**Kick-off: corded robotic pool cleaner**

Owners of private pools want floor and walls cleaned without a service visit. We need a corded robot for pools up to 12 × 6 m and 3 m deep that brushes, collects dirt and climbs walls in a 2 h cycle. Plan for 50,000 a year.

**Targets**
- At most 470 × 425 × 290 mm and 7.5 kg, to fit a shed shelf.
- 15 m³/h of filtered water. It holds back sand down to 0.1 mm and stores at least 2 litres of debris.
- One person empties it at the poolside, without tools and without turning it over.
- It is lifted out by one hand while half full of water: 100 N. The cable must also stand a 100 N pull.
- A 6.5 mm rod, our measure for a child's finger, must not reach the pump's moving parts, even while the owner is emptying it.
- Electrics to IP68 at 3 m.
- 1,000 h in chlorinated or salted water up to 35 °C, with storage in the sun.

**Given interfaces**
- Poolside supply: 29 V DC, 120 W.
- Floating two-core cable, 15 m long and 7 mm thick. Its moulded-on plug is 15 mm across, with an M12 × 1 collar.

**Cost**
Aim for a works cost of €120 without supply and cable. This is the entry model, so spend on cleaning before manoeuvring. It may turn in any way that covers the pool.

**Our shop**
We mould plastics and assemble by hand. Our moulds can have at most four side slides, and the line does no gluing or welding.

The designer's answer:

## What the pool asks for

The floor is 72 m² and walls 3 m high all round would add 108 m². A 246 mm brush at 10.6 m/min sweeps 0.246 × 10.6 × 120 = 313 m² in a cycle, about 1.7 times the total. That leaves room for overlap and turning.

The load cases are a 100 N lift, a 100 N cable pull, 3 m of water on the dry box, and a stalled drive.

## Choices that set the layout

| Question | Taken | Alternative | Why it loses |
|---|---|---|---|
| Running gear | Two tracks | Four wheels | Driving the rear wheels needs a second gear train over 314 mm |
| Steering | One gearmotor and a ratchet | A motor per track | Adds a motor, bridge, shaft and seals to an entry model; two 96.5 mm motors end to end need 193 mm, and the box has 178 mm inside |
| Pump | Axial | Centrifugal | Specific speed 2,800 × √0.00417 / 0.71^0.75 ≈ 230 lies in the axial range |
| Debris | Basket lifted from the top | Bag behind a bottom door | A 100 N wet robot would have to be turned over |
| Weight in water | Two foam floats | None | Nearly 6 N to hold on a wall instead of about 3.5 N |

The dry box and pump sit in front, with the basket behind them over the intake. Water enters a 140 × 25 mm slot, passes a flap, basket and mesh, and reaches the pump. It leaves through the lid.

## One motor for two tracks and a brush

A 17-tooth pinion drives a 68-tooth ring in the left front wheel. The ring turns a 22-tooth pinion on the brush, and the brush is the cross shaft to the right wheel. At 110 rpm the wheels turn at 27.5 rpm and the brush at 110 × 17/22 = 85 rpm.

Forward, a sprung dog with six saw teeth drives the right side. In reverse it slips and a pawl holds the right wheel. The left track then swings the robot at 177 mm/s on a 344 mm gauge, about 30°/s. It turns only to the left and only by backing.

- **Need:** the brush takes an estimated 0.5 N m, which is 0.39 N m at the motor. Lifting 3.5 N up a wall adds 3.5 × 0.0615 / 4 = 0.05 N m.
- **Motor:** 1.5 N m rated, limited to 1.8. The reserve is for sand in gears and bushes.
- **Gears:** 1.8 N m on a 12.75 mm radius is 141 N. Module 1.5 leaves 0.3 mm of backlash for sand.
- **Dog:** 1.8 × 22/17 = 2.3 N m on six teeth at 4.5 mm is 86 N each, or 14 MPa on 2 × 3 mm faces.
- **Output shaft:** 8 mm stainless. Even a 6 mm round, which fits inside its flatted end, would see only 42 MPa. The pinion runs in its own bush.

The tracks have no tensioner. They are moulded 6 mm short in about 940 mm and stretched on. Idler arms on serrated rails adjust 4.5 mm each way.

## Water that cleans and holds the robot to the wall

At 15 m³/h and an estimated 0.07 bar, the water takes 7,000 × 0.00417 = 29 W. The pump motor gives 0.19 N m at 2,800 rpm, 55 W, so impeller and seals together must reach 53%, which isn't shown yet.

Seven outlet slots of 25 × 11 mm give 2.2 m/s and about 4.17 × 2.16 = 9 N of thrust onto the surface. Holding 3.5 N on a wall needs a friction coefficient of 0.39.

Bars guard the pump above and below. The widest opening is 5.9 mm, at the foot of the outermost upper slots.

## Keeping 3 m of water out

At 3 m the 119 × 184 mm box cover carries about 640 N. Before it bends far it bears on the box floor through the pump motor, which stands 0.8 mm clear. A 3 mm O-ring seals the cover. Each shaft has two lip seals with grease between them, on hard-chromed journals.

The board and both motors share this box, so no cable crosses a moving joint. Leads lie in loops so that the cover lifts before they are unplugged, and no two of the three board plugs are alike. Pump and drive take 24 × (3 + 1.4) = 106 W.

## Lifting and pulling

The grip sits midway between two deck hooks and almost in line with them; they reach under the caps of two chassis posts. Each hook takes about 50 N. On a 5.4 mm lever and a root of 2.8 × 6.9 mm, that is 12 MPa with the robot level. Hanging nose-up, it also pulls the deck forward on its hooks and two screws; that load has to be worked out.

The cable is clamped under the deck, so an outward pull presses the clamp's flange against the deck and not on its screws.

## Pieces, materials and moulds

At 50,000 a year moulds pay for nearly everything. Snaps, screws and pins replace glue.

| Pieces | Material | Process and what it asks |
|---|---|---|
| Shell, deck, grip, lid, lid duct | ASA, for sunlight | Injection moulding; about 1° draft |
| Chassis, shroud, impeller cover | ABS | Injection moulding; three slides on the chassis |
| Wheels, idlers, caps, side plates, arms, pinions, dog, pawl, latch | Acetal, for sliding and snapping | Injection moulding; wheel and idler bush seats reamed |
| Motor box and cover, impeller, cable clamp | PP-GF30, for stiffness | Injection moulding; seal seats bored |
| Basket, handle, filter frames, flap strips | PP | Injection moulding; frames moulded onto mesh |
| Tracks; brush rings | TPU; TPE | Injection moulding |
| Brush core | PVC | Extruded and sawn |
| Floats | Closed-cell foam | Moulded |
| Flaps; meshes | EPDM; polyester | Die-cut |
| Motor bracket | Galvanised steel, 2 mm | Stamped in a progressive die |
| Output shaft | Stainless 316 | Turned, milled, ground, hard-chromed |
| Springs | Stainless 304 | Coiled |
| Control board | FR4 | Etched, populated, varnished |

Motors, coupling, 608 bearing, seals, plain bushes, connectors, pins and screws are bought.

## Assembly and emptying

1. Screw side plates and idler arms to the chassis.
2. Build and leak-test the motor unit, lower it in, slide its shaft through the left flank and screw it down.
3. Add floats, shell and deck, with the cable already clamped. Connect the plug and fit the impeller cover.
4. Fit brush, pinions, wheels and idlers. Stretch the tracks on and snap in the caps.
5. Drop in the basket and pin the lid.

To empty it, the owner lifts the latch 12°, swings the lid 115° and pulls the basket up. Wheel caps come off to reach the axle screws.

## Verdict against the brief

| Target | Verdict |
|---|---|
| Size | Met: 423 × 384 × 261 mm with tracks stretched, 428 mm long with the idler arms fully out |
| Mass | Met: 6.5 kg |
| Pool in 2 h | To be tested; 313 m² swept in theory |
| Wall climbing | To be tested; depends on wet friction above 0.39 |
| 15 m³/h | To be tested |
| Sand to 0.1 mm | Missed at the joints: the mesh is 0.09 mm, but water can bypass it through wider gaps, such as about 0.35 mm round the intake's collar and about 0.9 mm round the drive pinion's 13.7 mm sleeve in the 15.5 mm hole of the tub's flank. Before release, soft seals, held without glue, must close both and every other way past the mesh to under 0.1 mm; their cost and their drag on basket, lid and drive have to be worked out. Vents into the outlet duct must then let out the air under the covers, as 3.5 / 9.81 = 0.36 litres of it would float the robot. The model still lacks both these seals and these vents |
| 2 litres | Met: about 2.7 |
| Emptying | Met: latch, lid and basket all work by hand from above |
| 6.5 mm rod | Met: 5.9 mm at most |
| 100 N lift and cable pull | To be tested over the whole path |
| IP68 at 3 m | To be tested |
| 120 W supply | Open: 106 W at rated load, 112 W with the drive at its 1.65 A limit, both without losses in the board and the 15 m cable. These must be added; if the total passes 120 W, the controller must throttle the pump |
| Given cable and plug | Met: the 15 mm plug passes a 16 mm hole to an M12 × 1 socket, and the clamp fits 7 mm cable |
| 1,000 h | To be tested, above all motor brushes, seals, acetal in chlorine and sun, and the chassis' ABS in sun. The 304 springs can pit in salted water and must change to 316 |
| Four slides, no glue or welds | Met; basket and lid duct use all four |
| €120 | Not costed, which must be done before release; one drive motor, like clamp halves and snapped joints serve it |

Trade-offs I accept:
- Steering is one-sided.
- Without a sprung tensioner, a jammed track may skip teeth; this is to be tested.
- The single gearmotor and the other uneven masses leave an estimated 21° list while the robot sinks.

Still open is the drive's bridge. It may reach 55 + 50 × 1.4² × 0.9 ≈ 143 °C at rated current, against 150 allowed. That is too close for estimates, so it needs more cooling copper or a lower resistance. Normal running needs a third of that torque. A stall at 1.65 A would bring 55 + 50 × 1.65² × 0.9 ≈ 178 °C, so the controller cuts the drive off when its current stays at that limit; the first board must be measured, which also sets how soon.

design.py (build123d, millimetres) builds the pieces and their assembly, and ends with product, the parts list, where each made piece names the folder of its shop programs. Its other words: bodies: what moves as one, the first standing still; joins: how the copies of a body hold; joints: a tree, each at 0 in the pose drawn; after: joints that move first; holds_by: the pair that keeps a setting, or hand, or load; stops: copies that meet at the end of a range; couples: gears, screws, belts and cables; followers: pushed along until they touch; rolls: how it runs on the floor; springs: their two ends; cables: drawn only; order: each copy with the way it comes from, and how far; show: about six seconds of the product at work; comes_out: pulls right out; along: threaded on before the wire is fixed; limbs: a latch, tab or flap that bends as part of its piece; carries: the load of its use; yearly: how many are made in a year; spec: the ratings, loads, sizes and flows of such a product; drives: what moves each axis. Part 1 of 3:

FILE: design.py
"""Corded, tracked pool cleaner: one gearmotor for tracks and brush, which turns the robot when it reverses; one pump motor; top-loading basket.
x runs rearward from the front wheel axis, y to the robot's right, z up from the pool floor."""
from functools import cache
from math import acos, atan, atan2, copysign, cos, degrees, exp, hypot, pi, radians, sin, sqrt, tan

from build123d import *


WALL = 2.5
DRAFT, LEAST_DRAFT, SHUT_OFF = 1, 0.6, 4  # the last where one half of a mould shuts on the other
COVE, TUB_COVE, RIB_COVE = 1.25, 1.5, 0.75  # inside corners: half a wall, and less at ribs and under screw heads
SCREW_D, PILOT_D, CLEAR_D, BOSS_D = 3.5, 2.8, 4, 8  # thread-forming screws and their bosses
SCREW_L, GRIP = 13, 13  # screw length, pilot depth
PIN_D, PIN_PLAY, PIN_PRESS = 3, 0.25, 0.05  # grooved pins, whose ridges of 3.2 bite 0.25 into the tight hole
LEAD_IN = 0.5
REGISTER_PLAY, STRAY = 0.15, 0.5  # of a socket on its boss; each way, where it must give to the scatter of two mouldings

# Tracks and wheels. Sizes named _Y are distances from the centre plane.
WHEELBASE = 314
WHEEL_R, IDLER_R = 60, 35.1  # at the inside of the track's band
BAND, LUG, TOOTH = 3, 4, 4.2
TRACK_TEETH, WHEEL_RIBS, IDLER_RIBS = 90, 37, 22  # each has a pitch of 10.45 at the middle of the stretched band, which keeps its length in a bend
TRACK_SHORT = 1.5  # at each end: the band is drawn as moulded, so much into the wheels; stretched on, it pulls about 14 N
TRACK_Y, TRACK_W, DRUM_END = 153, 38, 178.7  # the ribbed drums end where the track's guide pegs begin
PEG, PEG_Y = 9.5, (179.2, 184.5)
FACE_Y = 192
WHEEL_AT = (0, WHEEL_R + BAND + LUG)
IDLER_AT = (WHEELBASE, IDLER_R + BAND + LUG)
HUB_Y, HUB_END, HUB_D = 161, 180, 23
BUSH_BORE, BUSH_OD, BUSH_L, BUSH_FLANGE, BUSH_T = 16, 18, 17, 24, 1  # flanged plain bush 16 x 18 x 17
JOURNAL_D = BUSH_BORE - 0.15  # parallel over the whole bush
END_PLAY, SEAT_L = 0.3, 8.5  # a side plate grips its bush so far from the flange; the rest of that bore is drafted
STUB_END = HUB_END + BUSH_T + END_PLAY
WASHER_T = 1.25
DRUM_R, COLLAR_R = 53, 44  # bore of the front wheel, and the collar that takes its cap
FLANGE_Y, CAP_Y = 189, 187.4  # inside of the wheel cap's rim and of its dish
WELL_R, DISH_Y = 18.5, 188  # well under the idler's cap
WHEEL_SLOTS, IDLER_SLOTS = (16, 34, 8), (6, 14.8, 7)  # one in the web under each bead that holds a cap: count, inner radius, width

# Gears
MODULE, RING_TEETH, BRUSH_TEETH, DRIVE_TEETH, BACKLASH = 1.5, 68, 22, 17, 0.3
GEAR_Y, GEAR_W, TOOTH_SHIFT = 152.8, 7.4, 0.5  # the pinions' teeth are so much thicker, the ring's thinner
BRUSH_R, BRUSH_L, SKIN_R, CORE_R = 42, 246, 24.5, 22
BRUSH_BITE = 1  # the fins reach so far below the tracks: passing the floor, their tips bend 5 back and press with about 3 N
FINS, RINGS, TAB_YAW, TAB_SLIT, TAB_CROWN = 18, 17, 7, 0.6, 50
RING_W = BRUSH_L / RINGS
BRUSH_ARM = MODULE * (RING_TEETH - BRUSH_TEETH) / 2
BRUSH_ANGLE = 270 - degrees(acos((WHEEL_AT[1] - BRUSH_R + BRUSH_BITE) / BRUSH_ARM))
DRIVE_ARM, DRIVE_ANGLE = MODULE * (RING_TEETH - DRIVE_TEETH) / 2, 30
BRUSH_AT = (BRUSH_ARM * cos(radians(BRUSH_ANGLE)), BRUSH_R - BRUSH_BITE)
DRIVE_AT = (DRIVE_ARM * cos(radians(DRIVE_ANGLE)), WHEEL_AT[1] + DRIVE_ARM * sin(radians(DRIVE_ANGLE)))

# Steering. Forward, the brush drives the right pinion through a sprung dog with saw teeth, and both tracks run alike.
# In reverse the dog slips and a pawl holds the right wheel: the left track alone backs, and swings the robot to the left about
# the right one, 30 degrees a second for as long as the controller chooses. Going forward again takes back one tooth of the dog at most.
FORK_D, FORK_BORE, FORK_L, FORK_WEB, FORK_PLAY = 12, 7.8, 16, 2.4, 0.25  # left pinion, dog and pawl each straddle a web
RATCHET_TEETH, RATCHET_H, RATCHET_R = 6, 2, 3  # face teeth, and their inner radius
PAWL_W, PAWL_H, PAWL_RAMP, PAWL_GUIDE = 6, 2, 28, 158
RATCHET_WIRE, THRUST = 0.5, 0.4  # their springs; the ring by which a brush pinion bears on its wheel
GATE_ROOM = 0.8  # the dog's spring holds the brush core so far from the ratchet pinion's end, clear of the gate's vestige

# Shell: plan sections as (z, front x, rear x, half width, fullness in front, fullness behind)
WAIST_X, AROUND = 130, 80
SHELL_ROWS = [(80, -66, 312, 178, 3.0, 4.1), (135, -56, 310, 173, 3.0, 4.0), (190, -35, 303, 156, 2.9, 3.8), (245, -4, 277, 114, 2.9, 3.4)]
SEAM = (-18, 272, 127, 3.5, 3.5)  # outline of deck and lid
CROWN_ROWS = [(-40, 203, 8), (75, 234, 14), (190, 245, 17), (305, 236, 17)]  # x, height in the middle, fall at y = 130
HEM = [(-90, 92, 0), (-34, 92, 10), (0, 145, 32), (130, 125, 40), (256, 162, 50), (330, 162, 0)]  # x, z, corner radius
HAUNCH = 4.5
SHELL_WALL, SHOULDER, LEDGE, SEAM_GAP = 3, 5, 4.5, 0.5
SEAT_GAP = 0.3  # wherever the covers close the tub, from which the pump draws

# Deck, lid and latch
DECK_X = 87  # joint between deck and lid
POCKET = [(-3, 0, 260), (10, 87, 20), (56, 84, 7), (44, 42, 60), (37, 0, 90)]  # half outline: x, y, corner radius
POCKET_Z, POCKET_TOP, POCKET_BLEND = 173, 240, 2
NOTCH_Z, NOTCH_DISH = 208, (110, 9, 21)  # radius, depth and slope of the dish under the latch
GRIP_Y, GRIP_Z, GRIP_DEPTH, GRIP_WALL = 46, (177.5, 200), 17.5, 2.2  # finger recess under the front rim
TONGUE = [(30, 39.5), (DECK_X, 50)]  # edge of the gap for latch and lid
LATCH_X, TONGUE_X = 44, 66.5
CABLE_AT, CABLE_HOLE, CABLE_D = (70, 75), 19.5, 7
PLUG_HOLE, CLAMP_Z, CLAMP_SCREW, CLAMP_EAR = 16, 205.5, (5.2, 8.5, -6.5), 16.5  # floor of the cable's well, and the clamp under it
CLAMP_POSTS = [(CABLE_AT[0], CABLE_AT[1] + s * CLAMP_EAR) for s in (1, -1)]
HUMP_X, HUMP_H, HUMP_W, SCOOP, RIDGE = 235, 17.5, 46, 4, 4
OUTLET_X, OUTLET_SLOTS, OUTLET_SLOT, OUTLET_PITCH = (237, 262), 7, 11, 12.8
HINGE_AT, KNUCKLE_R, KNUCKLE_Y, NECK_Y, LUG_Y = (279, 233), 4.3, 29, 20, 41  # sunk in the shell's rear shoulder
LID_OPEN, STOP_DROP, NOTCH_DROP = 115, 1.5, 10.8  # the lid stands past its balance, clear of the basket's way
PIVOT_AT, LATCH_OPEN, WEB_Z = (84, 226.5), 12, 216
SPRING_X, SPRING_D, SPRING_WIRE, SPRING_L = 72, 7, 0.6, 10.5
CATCH_X, CATCH_Z, CATCH_PLAY, DAM_X = 81.5, 208.5, 0.5, 63.8
DUCT_Y, DUCT_X, DUCT_POSTS, DUCT_POST_Z = 44, (100, 262), [(x, s * 62) for x in (152, 222) for s in (1, -1)], 221
DUCT_Z, LIP_H, LIP_CONE = 186, 4.5, 20  # the duct's floor stays 1 above the basket, and closes its mouth with a conical lip
EAR_X, EAR_Y, EAR_Z, EAR_TOP = 93, 108, 214.5, 221.5  # the deck's screws, under the lid's front corners
EARS = [(EAR_X, EAR_Y), (EAR_X, -EAR_Y)]
HOOK_Z, HOOK_SLOPE, HOOK_SLIDE, CAP_T = 192, 0.3, 6, 3  # the deck slides forward under the caps of two posts

# Chassis
TUB_WALL, TUB_Z, TUB_Y, TUB_REAR, TUB_CORNER = 3, 14, 128, 286, 35
FLOOR_Z = TUB_Z + TUB_WALL
RIM_Z, RIM_RISE = 150, 0.068  # the rim's underside at x = 0, and its slope
ARCH_R, SKIRT_Y = BRUSH_R + 2, 177.5
COMB_RIBS, COMB_PITCH = 35, 5.6
FLANK_RIBS, FLANK_X, FLANK_PITCH = 21, 140, 6.8
SLOT_L, SLOT_W = 140, 25  # intake
DRAIN_Z, DRAIN_X = 34, 295
PLATE_Y, DISC_Y, DISC_R, NOSE_R = 132, 151.5, 55.5, 20
SPIGOT, GATE_X = 8, 140  # the flanks' bosses stand so far in the cups of side plates and idler arms
PLATE_SCREWS = [(39, 50), (17, 107), (-8, 104)]
ARM_L, ARM_RISE, ARM_BOSSES = 75, 8, [(-68, z) for z in (10, -10)]  # from the idler's axle
TAKE_UP, SERRATION, RAIL_TEETH = 4.5, 1.5, 16  # each way in the arm's slots, by steps of the serrated rails: for 1% more or less of track
RAIL_Z = 17.5  # one rail above the slots and one below: their teeth keep the arm from swinging
ARM_SCREWS = [(WHEELBASE + x * cos(radians(ARM_RISE)) + z * sin(radians(ARM_RISE)), IDLER_AT[1] - x * sin(radians(ARM_RISE)) + z * cos(radians(ARM_RISE))) for x, z in ARM_BOSSES]
POST_X, POST_Y = -5, 62
FRONT_POSTS = [(POST_X, POST_Y), (POST_X, -POST_Y)]
SHELL_POSTS, SHELL_POST_Z = [(x, s * 112) for x in (124, 205) for s in (1, -1)], 162
NOSE_WALL_Z = 104

FLOAT_AT, FLOAT_Z, FLOAT_YAW = (55, 126), 159.5, 24
FLOAT_L, FLOAT_W, FLOAT_H, FLOAT_EAVE, FLOAT_TOP = 80, 43, 48, 11, 18.5  # its outer side slopes with the shell, from the eave to a top so wide
FLOAT_PINS, FLOAT_PIN_D, FLOAT_BORE, FLOAT_GRIP = [(s * 14, 13) for s in (1, -1)], 4.4, 3.7, 13  # about 0.5 tight on its pins
FLOAT_PLACES = [Pos(FLOAT_AT[0], s * FLOAT_AT[1], FLOAT_Z) * Rot(0, 0, 90 - s * (90 - FLOAT_YAW)) for s in (1, -1)]

# Motor unit
BOX_X, BOX_Y, BOX_Z, BOX_WALL, BOX_CORNER = (9, 128), 92, (21, 116), 3, 14
BOX_MID, BOX_L = sum(BOX_X) / 2, BOX_X[1] - BOX_X[0]
BOX_FEET, FOOT_Z, FOOT_SOCKET = [(x, s * 104) for x in (58, 97) for s in (1, -1)], 28, 1.5
FLANGE, FLANGE_Z, CLIP_Z, CORD, COVER_PLAY, COVER_SPIGOT = 3, 108.5, 99, 3, 0.2, 7.5
BARB_W, CLIP_W = 6.5, 16
SOCKET_AT, SOCKET_FLAT = (100, 71), 14.8
COVER_Z = BOX_Z[1] + BOX_WALL
CLIPS = [((BOX_MID + s * (BOX_L / 2 + FLANGE), y), 90 - 90 * s) for s in (1, -1) for y in (30, -30)] + [((x, s * (BOX_Y + FLANGE)), 90 * s) for s in (1, -1) for x in (58, 97)]
SHAFT_D, SHAFT_FLAT, SEAL_OD, SEAL_W = 8, 7, 22, 7  # lip seal 8 x 22 x 7 and bearing 608
SEAL_PITCH = SEAL_W + 0.3  # each shaft has two seals, packed with silicone grease between them
GEARMOTOR_Y, GEARMOTOR_PCD, GEARMOTOR_BOSS, GEARBOX_L, CAN_L = 51, 28, 22, 39.5, 57
BRACKET_T, BRACKET_Z, BRACKET_X, BRACKET_FOOT = 2, 36, (56, 90), 19
BRACKET_SCREWS = [(x, -GEARMOTOR_Y - 12.5) for x in (64, 82)]
BRACKET_PEG, PEG_D, SADDLE_Y = (73, -GEARMOTOR_Y - 12.5), 3, 25
COUPLING_Y, COUPLING_D, COUPLING_L, COUPLING_HUB, COUPLING_TONGUE = 64, 20, 22, 7.5, 3  # Oldham coupling: takes up to 1 mm and 1.5 degrees between gearmotor and output shaft
SET_SCREWS, SET_SCREW_L = (3.7, COUPLING_L - 3.7), 6
SHAFT_Y, SHAFT_L, FLAT_L, FLAT_RAMP, PINION_FLAT = 79, 53, 15, 45, 6
COLLAR_D, COLLAR_L, BOX_SLIDE = 10, 1.5, 8  # the unit is lowered so far to the right, then its shaft is slid through the flank
BEARING_Y = 92
BOARD_AT, BOARD_SIZE, BOARD_T, BOARD_HOLES = (80, 61, 33), (80, 46), 1.6, [(x, y) for x in (-36, 36) for y in (-19, 19)]
BOARD_CORNER = 2
VH, XH = (3.96, 1.7, 16.5), (2.5, 1, 9.8)  # JST series: pitch, hole, height with the plug on
HEADERS = {"J1": ((-22, 17), 3, VH), "J2": ((-20, -17), 2, XH), "J3": ((20, -17), 2, VH)}  # supply, drive, pump: place, poles, series; no two are alike
PUMP_X, PUMP_PCD, PUMP_FLANGE, PUMP_CAN = 84, 66, 10, 74
PUMP_SCREWS = [(PUMP_X + PUMP_PCD / 2 * cos(radians(a)), PUMP_PCD / 2 * sin(radians(a))) for a in (45, 135, 225, 315)]
IMPELLER_Z, IMPELLER_H, THROAT_D, TIP_GAP, BLADES, BLADE_SWEEP, BLADE_RISE = 140, 20, 70, 1, 3, 85, 12
BLADE_Z = 4.5
SEALS_L, NECK_D, NECK_Z = WALL + SEAL_PITCH + SEAL_W, SHAFT_D + 1, IMPELLER_Z - 0.8  # the cover's seat for the motor's spigot and the seals, and the neck above it
INLET_BARS, INLET_R, INLET_BAR = 36, 42, (6, 2)  # round the pump's inlet, with slots of 5.3 at most: count, radius at their middle, section
SHROUD_Z, SHROUD_LEGS, LEG_Z = 166, [(PUMP_X + dx, s * 53) for dx in (-27, 33) for s in (1, -1)], 131
HOOD_SCREWS, HOOD_R, HOOD_REAR = [(100, s * 51) for s in (1, -1)], 39.5, 129

# Basket
BASKET_X, BASKET_Z, BASKET_SIZE, BASKET_DRAFT, BASKET_WALL = 190, (19, DUCT_Z - 1), (108, 196), 2, 2.2
WINDOW_Z, WINDOW_H, LONG_WINDOW, SHORT_WINDOW = 99, 126, 156, 68  # widths at half height
PANEL_T, MESH_T, PANEL_RIM = 2.2, 0.3, 6
HANDLE_Z, HANDLE_L, HANDLE_Y = 176, 47, 93
CHIMNEY_Z = 36
FLAP_SIZE, FLAP_T, FLAP_EDGE, FLAP_HOLES = (46, 156), 1.5, 5, (-60, 0, 60)
FLAP_X = BASKET_X - SLOT_W / 2 - 9


# Sketches and features that many pieces share

def level(z):
    return Plane.XY.offset(z)


def flank(y):
    """The plane so far to the left of the middle, with x rearward and its own y upward."""
    return Plane.XZ.offset(y)


def on_axle(at, side, y=0, turn=0):
    """On a cross axis, y from the centre plane, with z pointing out of that side (1: right) and x turned up from the rear."""
    return Pos(at[0], side * y, at[1]) * Rot(0, -turn, 0) * Rot(-90 * side, 0, 0)


def rounds(plane, spots, d):
    with BuildSketch(plane) as sketch:
        with Locations(*spots):
            Circle(d / 2)
    return sketch.sketch


def pads(plane, spots, length, width, corner=0, turn=0):
    with BuildSketch(plane) as sketch:
        with Locations(*spots):
            RectangleRounded(length, width, corner, turn) if corner else Rectangle(length, width, turn)
    return sketch.sketch


def shape(plane, corners):
    """A polygon; a third number rounds that corner."""
    with BuildSketch(plane) as sketch:
        points = [c[:2] for c in corners]
        turning = sum(a[0] * b[1] - a[1] * b[0] for a, b in zip(points, points[1:] + points[:1]))
        Polygon(*(points if turning > 0 else points[::-1]), align=None)
        for x, y, radius in sorted((c for c in corners if c[2:] and c[2]), key=lambda c: c[2]):
            fillet(sketch.vertices().sort_by_distance((x, y, 0))[0], radius)
    return sketch.sketch


def grown(sketch, by):
    return Face(sketch.wire().offset_2d(by))


def polar(at, r, angle):
    return at[0] + r * cos(radians(angle)), at[1] + r * sin(radians(angle))


def band(plane, circles, grow=0):
    """What a taut band encloses round the circles (centre, radius), listed anticlockwise."""
    pairs = list(zip(circles, circles[1:] + circles[:1]))
    leaves = [degrees(atan2(b[1] - a[1], b[0] - a[0]) - acos((r - q) / hypot(b[0] - a[0], b[1] - a[1]))) for (a, r), (b, q) in pairs]
    with BuildSketch(plane) as sketch:
        with BuildLine():
            for k, ((a, r), (b, q)) in enumerate(pairs):
                CenterArc(a, r + grow, leaves[k - 1], (leaves[k] - leaves[k - 1]) % 360)
                Line(polar(a, r + grow, leaves[k]), polar(b, q + grow, leaves[k]))
        make_face()
    return sketch.sketch


def drafted(sketch, length, draft=DRAFT):
    """Prisms on the sketch that narrow as they leave it; a negative length goes backward."""
    prisms = []
    for face in sketch.faces():
        plane = Plane(face)
        prism = Solid.extrude_taper(plane.to_local_coords(face), (0, 0, abs(length)), draft)
        prisms.append(plane.from_local_coords(prism if prism.center().Z * length > 0 else prism.mirror(Plane.XY)))
    return prisms


def bore(sketch, length):
    extrude(sketch, length, mode=Mode.SUBTRACT)


def blend(part, bodies, radius=COVE, mode=Mode.ADD):
    """Adds or cuts the bodies, and rounds the edges where they meet the rest."""
    add(bodies, mode=mode)
    fillet(part.edges(Select.NEW), radius)


def roots(part, plane):
    """The edges round all that stands free on the largest face in that plane."""
    floor = part.faces().filter_by(plane).sort_by(lambda face: (round(abs(plane.to_local_coords(face.center()).Z), 2), -face.area))[0]
    return [edge for wire in floor.inner_wires() for edge in wire.edges()]


def rooted(sketch, length, draft=DRAFT, radius=COVE):
    """Drafted posts that stand on the sketch's plane, each with a cove round its root."""
    posts = [post + Solid.extrude(grown(face, radius + 0.1), face.normal_at() * copysign(0.5, -length)) for face, post in zip(sketch.faces(), drafted(sketch, length, draft))]
    return [post.fillet(radius, roots(post, Plane(sketch.faces()[0]))) for post in posts]


def round_ended(prisms, axis, end, radius):
    """The prisms with the rim of their first (0) or last (-1) face along that axis rounded."""
    return [prism.fillet(radius, prism.faces().sort_by(axis)[end].edges()) for prism in prisms]


def pilots(plane, spots, depth, d=PILOT_D):
    """Holes for thread-forming screws, of that diameter at half the usual grip."""
    add(drafted(rounds(plane, spots, d + GRIP * slope(LEAST_DRAFT)), depth, LEAST_DRAFT), mode=Mode.SUBTRACT)


def slope(angle):
    return tan(radians(angle))


def through(rows, at):
    """The values of a table at that place, on the one smooth curve through its rows."""
    values = [0] * (len(rows[0]) - 1)
    for row in rows:
        share = 1
        for other in rows:
            share *= 1 if other is row else (at - other[0]) / (row[0] - other[0])
        values = [v + share * r for v, r in zip(values, row[1:])]
    return values


def ease(u):
    u = min(max(u, 0), 1)
    return u * u * (3 - 2 * u)


def mirrored(half):
    return half + [(x, -y, *rest) for x, y, *rest in reversed(half) if y]


# The skin: the bodies that shell, deck and lid are cut from

def oval(k, front, rear, half, full_front, full_rear):
    """Point k of AROUND on a plan section, counted from the rear."""
    c, s = cos(2 * pi * k / AROUND), sin(2 * pi * k / AROUND)
    reach, full = (rear - WAIST_X, full_rear) if c > 0 else (WAIST_X - front, full_front)
    r = (abs(c) ** full + abs(s) ** full) ** (-1 / full)
    return WAIST_X + reach * r * c, half * r * s


def loop(points):
    return Wire([Edge.make_spline(points, periodic=True, parameters=list(range(len(points) + 1)))])


def haunch(x, y, z):
    """How far the flank swells under the crease that runs from the wheel arch to the rear."""
    crease = 193 + 0.125 * x - 28 * exp(-max(x, -20) / 18)
    return HAUNCH * ease((x - 2) / 24) * ease((225 - x) / 130) * ease((crease - z) / 13) * ease((abs(y) - 90) / 30)


def on_hull(k, z, inset=0):
    row, above = through(SHELL_ROWS, z), through(SHELL_ROWS, z + 1)
    front, rear, half = (v + way * inset * hypot(1, a - v) for v, a, way in zip(row, above, (1, -1, -1)))
    x, y = oval(k, front, rear, half, *row[3:])
    return Vector(x, y + copysign(haunch(x, y, z), y), z)


@cache
def hull(inset, seam=0):
    return Solid.make_loft([loop([on_hull(k + seam, z, inset) for k in range(AROUND)]) for z in range(78, 253, 6)])


def shouldered_hull():
    """The shell's outside: up the flanks, round the shoulder and in along the crown, closed where the top is cut away."""
    ribs = []
    for k in range(AROUND):
        corner = on_hull(k, 220)
        for _ in range(8):
            corner = on_hull(k, crown(corner.X, corner.Y))
        inward = Vector(WAIST_X - corner.X, -corner.Y).normalized()
        land = [Vector(p.X, p.Y, crown(p.X, p.Y)) for p in (corner + inward * d for d in (SHOULDER, 8, 11, 14))]
        side = [on_hull(k, 80 + (corner.Z - SHOULDER - 80) * sin(radians(72) * j / 24) / sin(radians(72))) for j in range(25)]
        shoulder = [side[-1] * (1 - t) ** 2 + corner * 2 * t * (1 - t) + land[0] * t * t for t in (0.25, 0.5, 0.75)]
        dome = [Vector(p.X, p.Y, crown(p.X, p.Y) + (255 - crown(p.X, p.Y)) * (j / 12) ** 2) for j in range(1, 13) for p in [land[-1] + inward * 3 * j]]
        ribs.append(side + shoulder + land + dome)
    return Solid.make_loft([loop(list(ring)) for ring in zip(*ribs)])


@cache
def within_seam(inset=0, swing=0):
    front, rear, half, *full = SEAM
    return Solid.extrude(Face(loop([(*oval(k, front + inset, rear - inset - swing, half - inset, *full), 150) for k in range(AROUND)])), (0, 0, 130))


def crown(x, y):
    top, fall = through(CROWN_ROWS, x)
    return top - fall * (y / 130) ** 2


def beneath(height, xs, ys, floor):
    """All that lies under a surface, lofted through sections across the robot."""
    sections = []
    for x in xs:
        top = Edge.make_spline([(x, y, height(x, y)) for y in ys], parameters=list(range(len(ys))))
        sections.append(Wire([top, *Wire.make_polygon([top @ 1, (x, ys[-1], floor), (x, ys[0], floor), top @ 0], close=False).edges()]))
    return Solid.make_loft(sections)


@cache
def under_crown(depth=0):
    """The crown is one patch, cubic along the robot and parabolic across it."""
    xs, half = (-90, 60, 210, 360), 200
    blend = [(6, 0, 0, 0), (-5, 18, -9, 2), (2, -9, 18, -5), (0, 0, 0, 6)]
    edge, middle = ([sum(w * crown(x, y) for w, x in zip(row, xs)) / 6 - depth for row in blend] for y in (half, 0))
    patch = Face.make_bezier_surface([[(x, -half, e), (x, 0, 2 * m - e), (x, half, e)] for x, e, m in zip(xs, edge, middle)])
    return Solid.extrude(patch, (0, 0, -190))


def lid_top(x, y):
    """The crown, scooped out beside a centre ridge, with the outlet's hump at the rear."""
    front, rear, half, _, full = SEAM
    edge = (abs((x - WAIST_X) / (rear - WAIST_X)) ** full + abs(y / half) ** full) ** (1 / full)
    scoop = SCOOP * ease((x - 140 + 0.42 * abs(y)) / 26) * ease((abs(y) - 20) / 26) * ease((0.8 - edge) / 0.22)
    ridge = RIDGE * ease((x - 95) / 70) * ease((50 - abs(y)) / 30) * ease((rear - x) / 30)
    rise = ease((x - HUMP_X + 46) / 84) * 2 if x <= HUMP_X else 1.14 * ease((rear + 2 - x) / (rear - HUMP_X + 4))
    hump = rise / 1.14 * ease((HUMP_W + 22 - abs(y)) / 26)
    return crown(x, y) + (ridge - scoop) * (1 - hump) + HUMP_H * hump


@cache
def under_lid(depth=0):
    ball = [(0, 0, depth)] + [(*polar((0, 0), depth * sin(t), a), depth * cos(t)) for t in (0.35, 0.7) for a in range(0, 360, 45)]
    return beneath(lambda x, y: min(lid_top(x + u, y + v) - w for u, v, w in ball), range(54, 283, 4), range(-135, 136, 5), 140)


def under_hem(lift=0):
    corners = [(x, z + lift, r) for x, z, r in HEM] + [(HEM[-1][0], 40), (HEM[0][0], 40)]
    return Solid.extrude(shape(flank(-220), corners).face(), (0, -440, 0))


def tongue(grow, front, z=150):
    """The plan of the lid and the latch: all behind the deck, and the gap that they fill in it."""
    (x0, y0), (x1, y1) = TONGUE
    side = y0 + (y1 - y0) * (front - x0) / (x1 - x0) + grow
    return shape(level(z), mirrored([(front, side), (x1 - grow, y1 + grow, 8 - grow), (x1 - grow, 150), (300, 150)]))


def shell_wells(grow=0, ear_draft=DRAFT):
    """Wells for the shell's screws and for the deck's ears: their hollow, or with grow their outside."""
    floor = SHELL_POST_Z + WALL
    wells = drafted(rounds(level(250), SHELL_POSTS, 9 + 2 * grow + 2 * (250 - floor) * slope(DRAFT)), floor - grow - 250)
    spots = [(EAR_X + HOOK_SLIDE / 2 - 0.4, s * (EAR_Y - 5)) for s in (1, -1)]
    return wells + drafted(pads(level(234), spots, 19.4 + HOOK_SLIDE + 2 * grow, 30 + 2 * grow, 1.5 + grow), EAR_Z - grow - 234, ear_draft)


def hinge_lining():
    """Inside the shoulder: cheeks beside the knuckle, the stops for its tail, and the floor of the pins' ways."""
    x, z = HINGE_AT
    blocks = [(x - 13, KNUCKLE_Y + SEAT_GAP, 4, z - 11), (x - 13, NECK_Y - 1, KNUCKLE_Y - NECK_Y + 3, z - STOP_DROP), (x - 5.5, KNUCKLE_Y + 2, 60, z - 5.5)]
    return [Solid.make_box(35, width, 25, Plane((front, y if s > 0 else -y - width, floor))) for front, y, width, floor in blocks for s in (1, -1)]


def hinge_notch():
    x, z = HINGE_AT
    wide, narrow, step = KNUCKLE_Y + SEAT_GAP, NECK_Y + SEAT_GAP, x - KNUCKLE_R - 0.4
    return Solid.extrude(shape(level(z - NOTCH_DROP), mirrored([(x - 16, narrow), (step, narrow), (step, wide), (x + 20, wide)])).face(), (0, 0, 25))


def pin_ways(grow=0):
    x, z = HINGE_AT
    return [Solid.make_box(20, 60, 20, Plane((x - 2.8 - grow, LUG_Y - grow if s > 0 else grow - LUG_Y - 60, z - 2.8 - grow))) for s in (1, -1)]


def make_shell():
    with BuildPart() as room:
        add(hull(SHELL_WALL))
        add(under_crown(2 * WALL + SEAT_GAP), mode=Mode.INTERSECT)
        fillet(room.faces().sort_by(Axis.Z)[-1].edges(), SHELL_WALL / 2)
        blend(room, shell_wells(WALL), RIB_COVE, Mode.SUBTRACT)
        add(rooted(rounds(level(EAR_Z - WALL), EARS, BOSS_D + 0.4), WALL - 1 - GRIP, radius=RIB_COVE), mode=Mode.SUBTRACT)
        for block in hinge_lining():
            add(block, mode=Mode.SUBTRACT)
    with BuildPart() as opening:  # all but the tabs that carry the wells
        add(within_seam(LEDGE))
        bore(pads(level(140), [(x, copysign(abs(y) + 10, y)) for x, y in SHELL_POSTS[2:]], 22, 40, 9), 150)
        bore(pads(level(140), [(EAR_X + 13.5, s * (EAR_Y + 13)) for s in (1, -1)], 58, 40, 4), 150)
    with BuildPart() as shell:
        add(shouldered_hull())
        add(room.part, mode=Mode.SUBTRACT)
        add(under_hem(), mode=Mode.SUBTRACT)
        add(within_seam() - under_crown(WALL + SEAT_GAP), mode=Mode.SUBTRACT)
        add(opening.part, mode=Mode.SUBTRACT)
        add(round_ended(shell_wells(), Axis.Z, 0, RIB_COVE), mode=Mode.SUBTRACT)
        bore(rounds(level(150), SHELL_POSTS, CLEAR_D), 70)
        pilots(level(EAR_Z), EARS, -11.5)
        add([hinge_notch(), *pin_ways()], mode=Mode.SUBTRACT)
        bore(rounds(flank(-LUG_Y), [HINGE_AT], PIN_D + PIN_PLAY), 2 * LUG_Y)
    return shell.part


def cup(grow=0):
    return round_ended(drafted(grown(shape(level(POCKET_TOP), mirrored(POCKET)), grow + 1.2), POCKET_Z - grow - POCKET_TOP, 3), Axis.Z, 0, COVE + grow)[0]


def pocket(grow=0):
    """The handle pocket and the dished finger notch under the latch: their hollow, or with grow their outside."""
    top, (radius, depth, rise) = POCKET_TOP, NOTCH_DISH
    (x0, y0), (x1, y1) = TONGUE
    side = grow + SEAM_GAP / 2 + 0.5
    axis = Plane((POCKET[-1][0], 0, NOTCH_Z - depth), z_dir=(cos(radians(rise)), 0, sin(radians(rise))), x_dir=(0, 1, 0))
    with BuildPart() as floor:
        extrude(pads(level(NOTCH_Z - grow), [(x1, 0)], 200, 200), 50)
        extrude(rounds(axis.offset(-20), [(0, radius)], 2 * (radius + grow)), 70)
    with BuildPart() as hollow:
        add(drafted(shape(level(top), mirrored([(x0, y0 + side), (x1 + 9, y1 + 1.6 + side)])), NOTCH_Z - 20 - top, 2))
        add(floor.part, mode=Mode.INTERSECT)
        fillet(hollow.edges(Select.NEW).filter_by(lambda edge: abs(edge.center().Y) > y0), COVE + grow)
        add(cup(grow))
        if grow == WALL:
            fillet(hollow.edges(Select.NEW).filter_by_position(Axis.Z, POCKET_Z, top - 1), COVE)
    return hollow.part


def grip_section(grow=0):
    """The finger recess where it passes the pocket's front wall, seen from behind."""
    (z0, z1), x = GRIP_Z, POCKET[0][0] + 12
    return pads(Plane.YZ.offset(x), [(0, (z0 + z1) / 2)], 2 * (GRIP_Y + grow), z1 - z0 + 2 * grow, 4 + grow)


def grip_front(reach, lean=3):
    """The room behind a surface that lies so far ahead of the pocket's front wall."""
    front = [POCKET[0], (*POCKET[1][:2], 0), (30, POCKET[1][1])]
    return drafted(shape(level(POCKET_TOP), mirrored([(x - 1.2 - reach, y, *corner) for x, y, *corner in front])), -80, lean)[0]


def grip_barbs():
    y, z = GRIP_Y - 0.25, sum(GRIP_Z) / 2
    x = POCKET[0][0] - 1.2 + (POCKET[1][0] - POCKET[0][0]) * y / POCKET[1][1] + (POCKET_TOP - z) * slope(3) - WALL - 0.35
    return [drafted(shape(level(z - 4), [(x, s * (y - 1)), (x, s * (y + 1)), (x - 0.6, s * (y + 1)), (x - 4, s * (y - 0.2)), (x - 4, s * (y - 1))]), 8, LEAST_DRAFT)[0] for s in (1, -1)]


def grip_hood(inset=0):
    with BuildPart() as hood:
        add(drafted(grip_section(-inset), -45))
        add(grip_front(GRIP_DEPTH + GRIP_WALL - inset), mode=Mode.INTERSECT)
        fillet(hood.edges(Select.NEW).filter_by_position(Axis.X, -45, 0), 1.5 * GRIP_WALL - inset)
    return hood.part


def make_grip():
    """A hood that snaps into the pocket's front wall: four fingers hook under its roof, and the pull seats its flange."""
    with BuildPart() as flange:
        add(drafted(grip_section(1.9), -20))
        add(grip_front(0), mode=Mode.INTERSECT)
    with BuildPart() as grip:
        add(grip_hood())
        add(flange.part)
        add(grip_front(-GRIP_WALL), mode=Mode.SUBTRACT)
        add(grip_barbs())
        add(grip_hood(GRIP_WALL), mode=Mode.SUBTRACT)
    return grip.part


def on_cap(x, lift=0):
    """A point of the sloping underside of the front posts' caps, or so far above it."""
    return x, HOOK_Z + HOOK_SLOPE * (x - POST_X) + lift


def hook_mouth():
    """The side view of the notch with which each hook of the deck takes a post's cap."""
    front, rear = POST_X - 9, POST_X + 1.7
    return [on_cap(front, -0.15), on_cap(rear, -0.15), on_cap(rear, CAP_T + 0.15), on_cap(front, CAP_T + 0.15)]


def deck_ears():
    return drafted(pads(level(230), EARS, 17.1, 15.4, 2.6), EAR_Z - 230, SHUT_OFF)


def make_deck():
    ears = deck_ears()
    with BuildPart() as below:
        add(under_crown(WALL))
        blend(below, pocket(WALL), COVE, Mode.SUBTRACT)
        add(drafted(pads(level(240), [(DECK_X - 1.7, s * (EAR_Y - 30)) for s in (1, -1)], 2.6, 54), EAR_Z + 1 - 240, LEAST_DRAFT), mode=Mode.SUBTRACT)
        fillet(below.edges(Select.NEW).filter_by_position(Axis.X, 0, DECK_X - WALL).filter_by_position(Axis.Z, EAR_Z + 2, 240), RIB_COVE)
        add(ears, mode=Mode.SUBTRACT)  # ears, the rib between them and the notch, hooks and the cable's well
        blend(below, drafted(pads(level(225), [(x + 4.5, y) for x, y in FRONT_POSTS], 17.2, 3.5), HOOK_Z - 6.5 - 225, LEAST_DRAFT), RIB_COVE, Mode.SUBTRACT)
        add(drafted(rounds(level(235), [CABLE_AT], CABLE_HOLE + 2 * WALL - 0.5), CLAMP_Z - 235), mode=Mode.SUBTRACT)
        blend(below, drafted(rounds(level(235), CLAMP_POSTS, BOSS_D + 0.2), CLAMP_Z - 235, LEAST_DRAFT), RIB_COVE, Mode.SUBTRACT)
        add(drafted(pads(level(235), [CABLE_AT], 3.2, 2 * CLAMP_EAR), CLAMP_Z - 235, LEAST_DRAFT), mode=Mode.SUBTRACT)
        blend(below, drafted(pads(level(220), [(POCKET[0][0] + 1, s * y) for y in (12, 36) for s in (1, -1)], 18, 1.9), GRIP_Z[1] - 1 - 220, LEAST_DRAFT), RIB_COVE, Mode.SUBTRACT)  # they back the grip's roof
    with BuildPart() as deck:
        add(within_seam(SEAM_GAP))
        add(under_crown(), mode=Mode.INTERSECT)
        add(cup(), mode=Mode.SUBTRACT)
        fillet(deck.faces().sort_by(Axis.Z)[-1].inner_wires()[0].edges(), POCKET_BLEND)
        bore(shape(level(140), mirrored([(DECK_X - SEAM_GAP / 2, 150), (300, 150)])), 150)
        add(below.part, mode=Mode.SUBTRACT)
        add(pocket(), mode=Mode.SUBTRACT)
        bore(tongue(SEAM_GAP / 2, LATCH_X + 8, PIVOT_AT[1] - 4), 40)
        add(drafted(pads(level(190), [(DAM_X + 18, 0)], 36, 107), CATCH_Z - 190), mode=Mode.SUBTRACT)  # way for the latch's hooks and the impeller cover
        add(drafted(pads(level(NOTCH_Z - 1), [(DAM_X - 0.4, 0)], 2, 94), WEB_Z - SEAT_GAP - NOTCH_Z + 1))  # dam under the latch
        fillet(deck.edges(Select.NEW).filter_by_position(Axis.X, 0, DAM_X - 1).filter_by_position(Axis.Z, NOTCH_Z - 0.5, WEB_Z - 1), RIB_COVE)
        add(drafted(pads(level(CATCH_Z), [(CATCH_X + 2.4, 0)], 4.8, 101), 6.5))  # catch
        add([ear.split(level(EAR_TOP), Keep.BOTTOM) for ear in ears])
        add(drafted(pads(level(EAR_Z - 1), [(x + 12, y) for x, y in EARS], 9.2, 20), 10, LEAST_DRAFT), mode=Mode.SUBTRACT)  # upright ends, for the gate
        add(drafted(pads(level(EAR_TOP), EARS, 11, 9.2, 1.5), EAR_Z + WALL - EAR_TOP), mode=Mode.SUBTRACT)
        bore(rounds(level(EAR_Z), EARS, CLEAR_D), WALL)
        for s in (1, -1):
            bore(shape(flank(s * POST_Y - 4), hook_mouth()), 8)
        add(drafted(rounds(level(235), [CABLE_AT], CABLE_HOLE), CLAMP_Z + WALL - 235, LEAST_DRAFT), mode=Mode.SUBTRACT)
        bore(rounds(level(190), [CABLE_AT], PLUG_HOLE), 30)
        for post in CLAMP_POSTS:
            pilots(level(CLAMP_Z), [post], crown(*post) - WALL - 1 - CLAMP_Z)
        bore(grip_section(0.1), -25)  # for the grip
    return deck.part


def grille():
    """The slots of the outlet behind the hump."""
    x0, x1 = OUTLET_X
    return pads(level(225), [((x0 + x1) / 2, OUTLET_PITCH * (k - (OUTLET_SLOTS - 1) / 2)) for k in range(OUTLET_SLOTS)], x1 - x0, OUTLET_SLOT, 1.5)


def make_lid():
    spring_z = WEB_Z + WALL + SPRING_L
    with BuildPart() as below:  # bosses and stops under the skin
        add(under_lid(WALL))
        add(drafted(rounds(level(250), DUCT_POSTS, BOSS_D + 0.4), DUCT_POST_Z - 250, LEAST_DRAFT), mode=Mode.SUBTRACT)
        bore(rounds(level(spring_z), [(SPRING_X, 0)], SPRING_D + 1), 10)
        bore(rounds(level(spring_z), [(SPRING_X, 0)], SPRING_D - 2 * SPRING_WIRE - 1.3), 3.2 - SPRING_L)
        add(drafted(pads(level(245), [(PIVOT_AT[0] + 9, s * 22) for s in (1, -1)], 2.4, 14), WEB_Z + WALL - 245, LEAST_DRAFT), mode=Mode.SUBTRACT)
        add(drafted(pads(level(235), [(x + 6.8, y) for x, y in EARS], 2, 11), EAR_TOP - 235, LEAST_DRAFT), mode=Mode.SUBTRACT)  # the shut lid lies on the deck's ears
    with BuildPart() as lid:
        extrude(tongue(-SEAM_GAP / 2, TONGUE_X), 130)
        add(within_seam(SEAM_GAP, 1.8), mode=Mode.INTERSECT)
        add(under_lid(), mode=Mode.INTERSECT)
        add(below.part, mode=Mode.SUBTRACT)
        bore(grille(), 50)
        for post in DUCT_POSTS:
            pilots(level(DUCT_POST_Z), [post], lid_top(*post) - WALL - DUCT_POST_Z)
    return lid.part


LATCH_REAR, BARB_Y, CHEEK_Y = TONGUE_X - 1.2, 32.5, (DUCT_Y - 5.8, DUCT_Y - 0.3)
LATCH_WEB_Y, HOOK_W = CHEEK_Y[1] + 0.2, 7


def finger_room(grow=0):
    return under_crown(6 - grow) & drafted(pads(level(WEB_Z), [(LATCH_REAR - 22.6, 0)], 40 + 2 * grow, 120), 30, SHUT_OFF)[0]


def hook_taper(side):
    return drafted(pads(level(WEB_Z), [(CATCH_X - 3, side * BARB_Y)], 12, HOOK_W), -14, SHUT_OFF)[0]


def latch_body(inset=0):
    (x0, y0), (x1, y1) = TONGUE
    plan = shape(level(WEB_Z), mirrored([(x, y0 - 0.6 + (y1 - y0) * (x - x0) / (x1 - x0)) for x in (LATCH_X, LATCH_REAR)]))
    return drafted(grown(plan, -inset) if inset else plan, 30, LEAST_DRAFT)[0]


def make_latch():
    (px, pz), web = PIVOT_AT, WEB_Z + WALL
    back = lambda z: LATCH_REAR - (z - WEB_Z) * slope(LEAST_DRAFT)
    hook = [(CATCH_X - 3.4, WEB_Z), (CATCH_X - 3.25, CATCH_Z - 5.3), (CATCH_X - 0.8, CATCH_Z - 5.3), (CATCH_X + 2, CATCH_Z - CATCH_PLAY - 0.8), (CATCH_X + 2, CATCH_Z - CATCH_PLAY), (CATCH_X - 0.4, CATCH_Z - CATCH_PLAY), (CATCH_X - 0.5, WEB_Z)]
    cheek = [(px - 7, WEB_Z + 1), (px + 7, WEB_Z + 1), (px + 3.5, pz + 3.5, 3), (px - 3.5, pz + 3.5, 3)]
    with BuildPart() as hollow:
        add(latch_body(2.3))
        add(under_crown(WALL), mode=Mode.INTERSECT)
        fillet(hollow.edges() - hollow.edges().group_by(Axis.Z)[0], COVE)
    with BuildPart() as latch:
        add(latch_body())
        add(under_crown(), mode=Mode.INTERSECT)
        fillet(latch.faces().sort_by(Axis.Z)[-1].edges().sort_by(Axis.X)[0], 2.2)
        add(hollow.part, mode=Mode.SUBTRACT)
        add(finger_room(), mode=Mode.SUBTRACT)
        extrude(pads(level(WEB_Z), [((LATCH_REAR - 1 + px + 12) / 2, 0)], px + 13 - LATCH_REAR, 2 * LATCH_WEB_Y), WALL)  # web, cheeks and hooks
        extrude(shape(flank(-LATCH_WEB_Y), [(LATCH_REAR - 1, web - 1), (LATCH_REAR + 2, web - 1), (LATCH_REAR + 2, web), (back(web), web, COVE), (back(web + 2), web + 2), (LATCH_REAR - 1, web + 2)]), 2 * LATCH_WEB_Y)
        for s in (1, -1):
            add(Solid.extrude(shape(flank(-50), cheek).face(), (0, -100, 0)) & drafted(pads(level(WEB_Z + WALL), [(px, s * sum(CHEEK_Y) / 2)], 20, CHEEK_Y[1] - CHEEK_Y[0]), 15, LEAST_DRAFT)[0])
            bore(pads(level(WEB_Z - 1), [(CATCH_X + 1.25, s * BARB_Y)], 3.5, HOOK_W), WALL + 1)
            add(Solid.extrude(shape(flank(-50), hook).face(), (0, -100, 0)) & hook_taper(s))
        bore(rounds(flank(-50), [PIVOT_AT], PIN_D - PIN_PRESS), 100)
    return latch.part


# Running gear. Wheels, caps and pinions turn about their own z, which is the distance from the centre plane.

def turned(profile, mode=Mode.ADD):
    revolve(shape(Plane.XZ, profile), Axis.Z, mode=mode)


def gear(plane, teeth, tip, root, thicker):
    """An involute outline with a tooth on +x; tip and root in modules from the pitch circle."""
    pitch = MODULE * teeth / 2
    base, outer, inner = pitch * cos(radians(20)), pitch + tip * MODULE, pitch - root * MODULE
    involute = lambda r: tan(acos(min(base / r, 1))) - acos(min(base / r, 1))
    half = lambda r: degrees((pi * MODULE / 2 + thicker) / (2 * pitch) + involute(pitch) - involute(r))
    radii = (inner, (max(inner, base) + pitch) / 2, outer) if inner > base else (inner, pitch - 0.1 * MODULE, outer)
    with BuildSketch(plane) as sketch:
        with BuildLine():
            for k in range(teeth):
                a, b = 360 * k / teeth, 360 * (k + 1) / teeth
                rising, falling = ([polar((0, 0), r, a + s * half(r)) for r in radii] for s in (-1, 1))
                ThreePointArc(*rising)
                Line(rising[-1], falling[-1])
                ThreePointArc(*falling[::-1])
                Line(falling[0], polar((0, 0), inner, b - half(inner)))
        make_face()
    return sketch.sketch


def rim_ribs(r, count, y0, y1, root, tip, phase):
    """The ribs that the track's teeth lie between."""
    foot, top = r - TOOTH - 1, r
    rib = drafted(shape(level(y1), [(foot, -root / 2), (top, -tip / 2), (top, tip / 2), (foot, root / 2)]), y0 - y1, 0.5)[0]
    return [Rot(0, 0, phase + 360 * (k + 0.5) / count) * rib for k in range(count)]


def spokes(count, r0, r1, y0, y1):
    rib = drafted(pads(level(y0), [((r0 + r1) / 2, 0)], r1 - r0, 1.9), y1 - y0, LEAST_DRAFT)[0]
    return [Rot(0, 0, 360 * k / count) * rib for k in range(count)]


HUB_BORE = [(BUSH_OD / 2 + LEAD_IN, HUB_END), (BUSH_OD / 2, HUB_END - LEAD_IN), (BUSH_OD / 2, HUB_Y)]  # reamed


def on_slots(slots, part):
    return [Rot(0, 0, 360 * (k + 0.5) / slots[0]) * part for k in range(slots[0])]


def web_slots(slots, r, floor, top, further=0):
    """Slots through the floor of a wheel's bore and up its wall, by which the mould reaches under the beads; above the floor they narrow."""
    _, inner, width = slots
    sections = []
    for z in (floor - 2 * WALL, floor, top - 2.5 + further):
        lean, outer = (z - floor) * slope(SHUT_OFF if z > floor else LEAST_DRAFT), r + 0.1 + (top - 2.5 - z) * slope(LEAST_DRAFT)
        sections.append(shape(level(z), mirrored([(inner + lean, width / 2 - lean), (outer, width / 2 - lean)])).wire())
    return on_slots(slots, Solid.make_loft(sections, ruled=True))


def beads(slots, r, floor, top):
    """Short beads of 0.6 in the mouth of a bore, which a cap catches under."""
    with BuildPart() as bead:
        turned([(r + 0.5, top - 0.2), (r, top - 0.2), (r - 0.6, top - 1.5), (r - 0.6, top - 2.5), (r + 0.5, top - 2.5)])
        extrude(pads(level(top), [(r, 0)], 10, slots[2] - 0.3 - 2 * (top - floor) * slope(SHUT_OFF)), -5, mode=Mode.INTERSECT)
    return on_slots(slots, bead.part)


def snap_skirt(r, top):
    return [(r - 0.7, top), (r - 0.7, top - 2.55), (r - 0.1, top - 2.55), (r - 0.1, top - 3.5), (r - 1, top - 6.5), (r - 2.1, top - 6.5)]


def make_front_wheel():
    r, web = WHEEL_R - TOOTH - 0.3, HUB_Y + WALL
    with BuildPart() as wheel:
        turned([(DRUM_R - 4, HUB_Y), (DRUM_R - 4, TRACK_Y), (r - 0.3, TRACK_Y), (r, DRUM_END), (DRUM_R, DRUM_END), (DRUM_R - 0.2, web, 1), (COLLAR_R + 2.2, web, 1), (COLLAR_R + 1.9, CAP_Y), (COLLAR_R, CAP_Y),
                (COLLAR_R - 0.25, web, 1), (HUB_D / 2 + 0.2, web, 1), (HUB_D / 2, HUB_END), *HUB_BORE])
        add(rim_ribs(WHEEL_R, WHEEL_RIBS, TRACK_Y, DRUM_END, 3.4, 2.6, 180))
        add(spokes(8, HUB_D / 2 - 1, DRUM_R + 1, web - 0.5, HUB_END - 5))
        add(beads(WHEEL_SLOTS, COLLAR_R, web, CAP_Y))
        add(web_slots(WHEEL_SLOTS, COLLAR_R, web, CAP_Y), mode=Mode.SUBTRACT)  # on the right, the pawl drops into them
        bore(gear(level(TRACK_Y), RING_TEETH, 1.25, 0.7, TOOTH_SHIFT + BACKLASH / 2), HUB_Y - TRACK_Y)  # ring gear
    return wheel.part


def make_wheel_cap():
    r, dish = WHEEL_R - 0.5, CAP_Y + 2.2
    with BuildPart() as cap:
        turned([(0, dish), (r - 8.5, dish, 6), (r - 4.5, FACE_Y, 2), (r, FACE_Y, 1.2), (r, FLANGE_Y), (r - 4.5, FLANGE_Y - 0.15), (r - 7.5, CAP_Y + 0.3), *snap_skirt(COLLAR_R, CAP_Y), (COLLAR_R - 2.3, CAP_Y), (0, CAP_Y)])
    return cap.part

def make_idler():
    r, face, y0, groove = IDLER_R - TOOTH - 0.3, IDLER_R - 0.3, TRACK_Y + 0.5, WELL_R + WALL
    with BuildPart() as idler:
        turned([(r - 0.3, y0), (r, DRUM_END), (groove, DRUM_END + 0.15, 1), (groove, DISH_Y - 2.7, 1), (face - 7, DISH_Y - 2.5), (face - 3, FLANGE_Y - 0.1), (face, FLANGE_Y), (face - 0.1, FACE_Y, 0.8), (face - 4.5, FACE_Y, 1.5), (face - 8, DISH_Y, 3),
                (WELL_R, DISH_Y), (WELL_R - 0.1, HUB_END), *HUB_BORE, (HUB_D / 2, HUB_Y), (HUB_D / 2 + 0.2, HUB_END - WALL), (WELL_R - 2, HUB_END - WALL), (groove, DRUM_END - WALL), (r - 2.7, DRUM_END - WALL, 1), (r - 2.4, y0)])
        add(rim_ribs(IDLER_R, IDLER_RIBS, y0, DRUM_END, 3.3, 3, 0))
        add(spokes(6, HUB_D / 2 - 1, r - 1.5, DRUM_END - 0.6, HUB_Y + 2))
        add(beads(IDLER_SLOTS, WELL_R, HUB_END, DISH_Y))
        add(web_slots(IDLER_SLOTS, WELL_R, HUB_END, DISH_Y), mode=Mode.SUBTRACT)
    return idler.part


def make_idler_cap():
    top = FACE_Y - 0.6
    with BuildPart() as cap:
        turned([(0, top - 0.4), (7, top - 0.4), (7.5, top), (21, top, 1), (21, DISH_Y), *snap_skirt(WELL_R, DISH_Y), (WELL_R - 2.3, top - WALL), (0, top - WALL)])
        for turn in (45, 135, 225, 315):  # notches to prise it off by
            bore(pads(level(DISH_Y), [polar((0, 0), 21, turn)], 2.4, 7, turn=turn), 5)
    return cap.part


SPAN = hypot(WHEELBASE, WHEEL_R - IDLER_R)
TILT = degrees(atan((WHEEL_R - IDLER_R) / WHEELBASE))  # the fall of the line from wheel to idler
FRONT_WRAP, REAR_WRAP = radians(90 + TILT) * (WHEEL_R + BAND / 2), radians(90 - TILT) * (IDLER_R + BAND / 2)
TRACK_ENDS = [((TRACK_SHORT, 0), WHEEL_R), ((SPAN - TRACK_SHORT, 0), IDLER_R)]
TRACK_RUN = WHEELBASE - 2 * TRACK_SHORT
TRACK_PITCH = 2 * (FRONT_WRAP + TRACK_RUN + REAR_WRAP) / TRACK_TEETH  # as moulded, along the middle of the band


def on_track(k):
    """The place of tooth k on the inside of the band, counted from the front; its x points outward."""
    s, way = (k * TRACK_PITCH, 1) if k <= TRACK_TEETH / 2 else ((TRACK_TEETH - k) * TRACK_PITCH, -1)
    if s < FRONT_WRAP:
        (at, r), angle, run = TRACK_ENDS[0], 180 - degrees(s / (WHEEL_R + BAND / 2)), 0
    elif s < FRONT_WRAP + TRACK_RUN:
        (at, r), angle, run = TRACK_ENDS[0], 90 - TILT, s - FRONT_WRAP
    else:
        (at, r), angle, run = TRACK_ENDS[1], 90 - TILT - degrees((s - FRONT_WRAP - TRACK_RUN) / (IDLER_R + BAND / 2)), 0
    x, y = polar(polar(at, r, angle), run, angle - 90)
    return Pos(x, way * y) * Rot(0, 0, way * angle)


def make_track():
    with BuildPart() as lug:
        extrude(shape(level(TRACK_Y), [(BAND - 0.6, -3.1), (BAND + LUG, -1.5), (BAND + LUG, 1.5), (BAND - 0.6, 3.1)]), TRACK_W)
        chamfer(lug.faces().sort_by(Axis.X)[-1].edges().filter_by(Axis.Y), 2.4)
    with BuildPart() as tooth:
        extrude(shape(level(TRACK_Y), [(0.8, -2.9), (-TOOTH, -1.7), (-TOOTH, 1.7), (0.8, 2.9)]), PEG_Y[0] - TRACK_Y)
        extrude(shape(level(PEG_Y[0]), [(0.9, -2.95), (1 - PEG, -1.9), (-PEG, -0.9), (-PEG, 0.9), (1 - PEG, 1.9), (0.9, 2.95)]), PEG_Y[1] - PEG_Y[0])
    with BuildPart() as track:
        extrude(band(level(TRACK_Y), TRACK_ENDS, BAND), TRACK_W)
        bore(band(level(TRACK_Y), TRACK_ENDS), TRACK_W)
        add([on_track(k) * tooth.part for k in range(TRACK_TEETH)] + [on_track(k) * lug.part for k in range(0, TRACK_TEETH, 2)])
    return track.part


def pinion(teeth, inboard):
    """Teeth, and the journal that runs in a bush of the side plate."""
    bush_end = DISC_Y + BUSH_T - BUSH_L
    with BuildPart() as part:
        extrude(gear(level(GEAR_Y), teeth, 1, 1.25, TOOTH_SHIFT - BACKLASH / 2), GEAR_W)
        extrude(rounds(level(GEAR_Y), [(0, 0)], JOURNAL_D), bush_end - GEAR_Y)
        add(drafted(rounds(level(bush_end), [(0, 0)], JOURNAL_D), inboard - bush_end, LEAST_DRAFT))
        chamfer(part.edges().group_by(Axis.Z)[0], 0.3)
    return part.part


def brush_gear(end, floor):
    """A pinion at the end of the brush, hollow from the outside down to that floor."""
    top = GEAR_Y + GEAR_W
    with BuildPart() as part:
        add(pinion(BRUSH_TEETH, end))
        turned([(0, top), (14, top), (13.4, top + THRUST), (0, top + THRUST)])
        turned([(0, floor), (5, floor), (5.3, GEAR_Y + WALL), (11.7, GEAR_Y + WALL), (11.8, top + THRUST), (0, top + THRUST)], Mode.SUBTRACT)
    return part.part


def fork(tip, crotch, floor, end):
    """A tube, shut from floor to end, and slit from its tip to the crotch to straddle a web."""
    r, inside, half = FORK_D / 2, FORK_BORE / 2, (FORK_WEB + FORK_PLAY) / 2
    slit = [(-half - LEAD_IN, tip), (-half, tip + 1), (-half, crotch), (half, crotch), (half, tip + 1), (half + LEAD_IN, tip)]
    with BuildPart() as part:
        turned([(inside + (floor - tip) * slope(LEAST_DRAFT), tip), (r - LEAD_IN, tip), (r, tip + 1), (r, end), (0, end), (0, floor), (inside, floor)])
        bore(shape(Plane.YZ.offset(-r - 1), slit), FORK_D + 2)
    return part.part


def saw_teeth(y, play=0):
    """The dog's face teeth: square on the side that leads when the robot runs forward, and ramped behind."""
    pitch, land = 360 / RATCHET_TEETH, 7
    radial = lambda angle, h: Wire.make_polygon([(*polar((0, 0), r, angle), y + z) for r, z in ((1, -1), (FORK_D, -1), (FORK_D, h), (1, h))])
    ramp = Solid.make_loft([radial(land + (pitch - 2 * land + play) * k / 4, RATCHET_H * (1 - k / 4)) for k in range(5)])
    with BuildPart() as teeth:
        add([Rot(0, 0, pitch * k) * part for k in range(RATCHET_TEETH) for part in (Solid.make_loft([radial(0, RATCHET_H), radial(land, RATCHET_H)]), ramp)])
        turned([(RATCHET_R - play / 5, y), (FORK_D / 2 + play / 8, y), (FORK_D / 2 + play / 8, y + 3), (RATCHET_R - play / 5, y + 3)], Mode.INTERSECT)
    return teeth.part


DOG_Y = BRUSH_L / 2 + SPRING_L + WALL
PAWL_SEAT = HUB_Y - WALL - SPRING_L
PAWL_ANGLE = 1.5 * 360 / WHEEL_SLOTS[0] - TILT
PAWL_AT = polar(WHEEL_AT, DRIVE_ARM, PAWL_ANGLE)


def make_brush_pinion():
    end = BRUSH_L / 2
    with BuildPart() as part:
        add(brush_gear(end, end + WALL))
        add(fork(end - FORK_L, end, end, end + 1))
    return part.part


def make_ratchet_pinion():
    """On the right: the dog turns in its bore, and drives by the teeth at the bottom."""
    end, r = BRUSH_L / 2 + GATE_ROOM, (FORK_D + FORK_PLAY) / 2
    with BuildPart() as part:
        add(brush_gear(end, DOG_Y + RATCHET_H + WALL))
        turned([(0, end), (r + 0.45, end), (r + 0.13, end + 0.6), (r, DOG_Y), (RATCHET_R, DOG_Y), (RATCHET_R, DOG_Y + RATCHET_H), (0, DOG_Y + RATCHET_H)], Mode.SUBTRACT)
        add(saw_teeth(DOG_Y, 1), mode=Mode.SUBTRACT)
    return part.part


def make_freewheel_dog():
    """It slides on the web of the brush core, on whose end its spring stands."""
    end = BRUSH_L / 2
    with BuildPart() as dog:
        add(fork(end - FORK_L, end + RATCHET_H + 1, end + SPRING_L, DOG_Y))
        add(saw_teeth(DOG_Y))
    return dog.part


def make_pawl():
    """Its x points away from the wheel's axis. The slots of the web ride over its ramp forward, and meet its square side in reverse."""
    back, ramp = 0.5 - WHEEL_SLOTS[2] / 2, PAWL_H / slope(PAWL_RAMP)
    with BuildPart() as pawl:
        add(fork(PAWL_SEAT - 9, PAWL_SEAT + PAWL_H + 1, PAWL_SEAT + SPRING_L, HUB_Y))
        extrude(shape(Plane.YZ.offset(-PAWL_W / 2), [(back, HUB_Y), (back + 2 + ramp, HUB_Y), (back + 2, HUB_Y + PAWL_H), (back, HUB_Y + PAWL_H)]), PAWL_W)
    return pawl.part


def make_ratchet_spring():
    return ring(SPRING_D - 2 * RATCHET_WIRE, SPRING_D, SPRING_L)


def shaft_end(plane, d, across):
    """A round with a flat toward +x."""
    with BuildSketch(plane) as sketch:
        Circle(d / 2)
        with Locations((across, 0)):
            Rectangle(d, 2 * d, mode=Mode.SUBTRACT)
    return sketch.sketch


def make_drive_pinion():
    tip, top = SHAFT_Y + SHAFT_L, GEAR_Y + GEAR_W
    mouth = tip - FLAT_L + 1
    with BuildPart() as part:
        add(pinion(DRIVE_TEETH, tip + 1))
        add(drafted(rounds(level(tip + 1), [(0, 0)], 13.8), mouth - tip - 1, LEAST_DRAFT))
        turned([(0, tip + 3), (5.1, tip + 3), (5.3, GEAR_Y + WALL), (8.5, GEAR_Y + WALL), (8.6, top), (0, top)], Mode.SUBTRACT)
        add(drafted(shaft_end(level(mouth - 1), SHAFT_D + 0.4, PINION_FLAT + 0.4), FLAT_L + 0.5, LEAST_DRAFT), mode=Mode.SUBTRACT)
        add(drafted(shaft_end(level(mouth), SHAFT_D + 1.4, PINION_FLAT + 1.4), 1, 30), mode=Mode.SUBTRACT)
    return part.part


def keys(plane, grow=0):
    """Four keys between the brush's rings and its core."""
    with BuildSketch(plane) as sketch:
        with PolarLocations(CORE_R, 4):
            Rectangle(2.4 + 2 * grow, 2 + 2 * grow)
    return sketch.sketch


def core_section():
    """Tube, four spokes, and the hub with the web that the left pinion and the dog straddle."""
    hub = (FORK_D + FORK_PLAY) / 2
    with BuildSketch() as section:
        Circle(CORE_R)
        Circle(CORE_R - 2.4, mode=Mode.SUBTRACT)
        for turn in (0, 90):
            Rectangle(2 * CORE_R - 3, 2.2, turn)
        with PolarLocations(CORE_R - 2.3, 4):
            Rectangle(2.6, 6)
        Circle(hub + 2.4)
        Circle(hub, mode=Mode.SUBTRACT)
        Rectangle(2 * hub + 2, FORK_WEB)
        add(keys(Plane.XY, 0.1), mode=Mode.SUBTRACT)
    return section.sketch


def make_brush_core():
    with BuildPart() as core:
        extrude(core_section(), BRUSH_L / 2, both=True)
    return core.part


def make_brush_ring():
    half, inside = RING_W / 2, CORE_R - 0.45
    with BuildPart() as tab:
        extrude(shape(level(TAB_SLIT / 2 - half), [(SKIN_R - 0.8, -0.85), (BRUSH_R + 1, -0.35), (BRUSH_R + 1, 0.35), (SKIN_R - 0.8, 0.85)]), RING_W - TAB_SLIT)
        extrude(rounds(flank(-2), [(BRUSH_R - TAB_CROWN, 0)], 2 * TAB_CROWN), 4, mode=Mode.INTERSECT)
    with BuildPart() as part:
        turned([(CORE_R + 0.5, -half), (SKIN_R, -half), (SKIN_R, half), (CORE_R + 0.5, half), (inside, half - 1.8), (inside, 1.8 - half)])  # its mouths are wider than the core
        extrude(keys(level(2 - half)), RING_W - 4)
        add([Rot(0, 0, 360 * k / FINS) * Rot(TAB_YAW, 0, 0) * tab.part for k in range(FINS)])
    return part.part
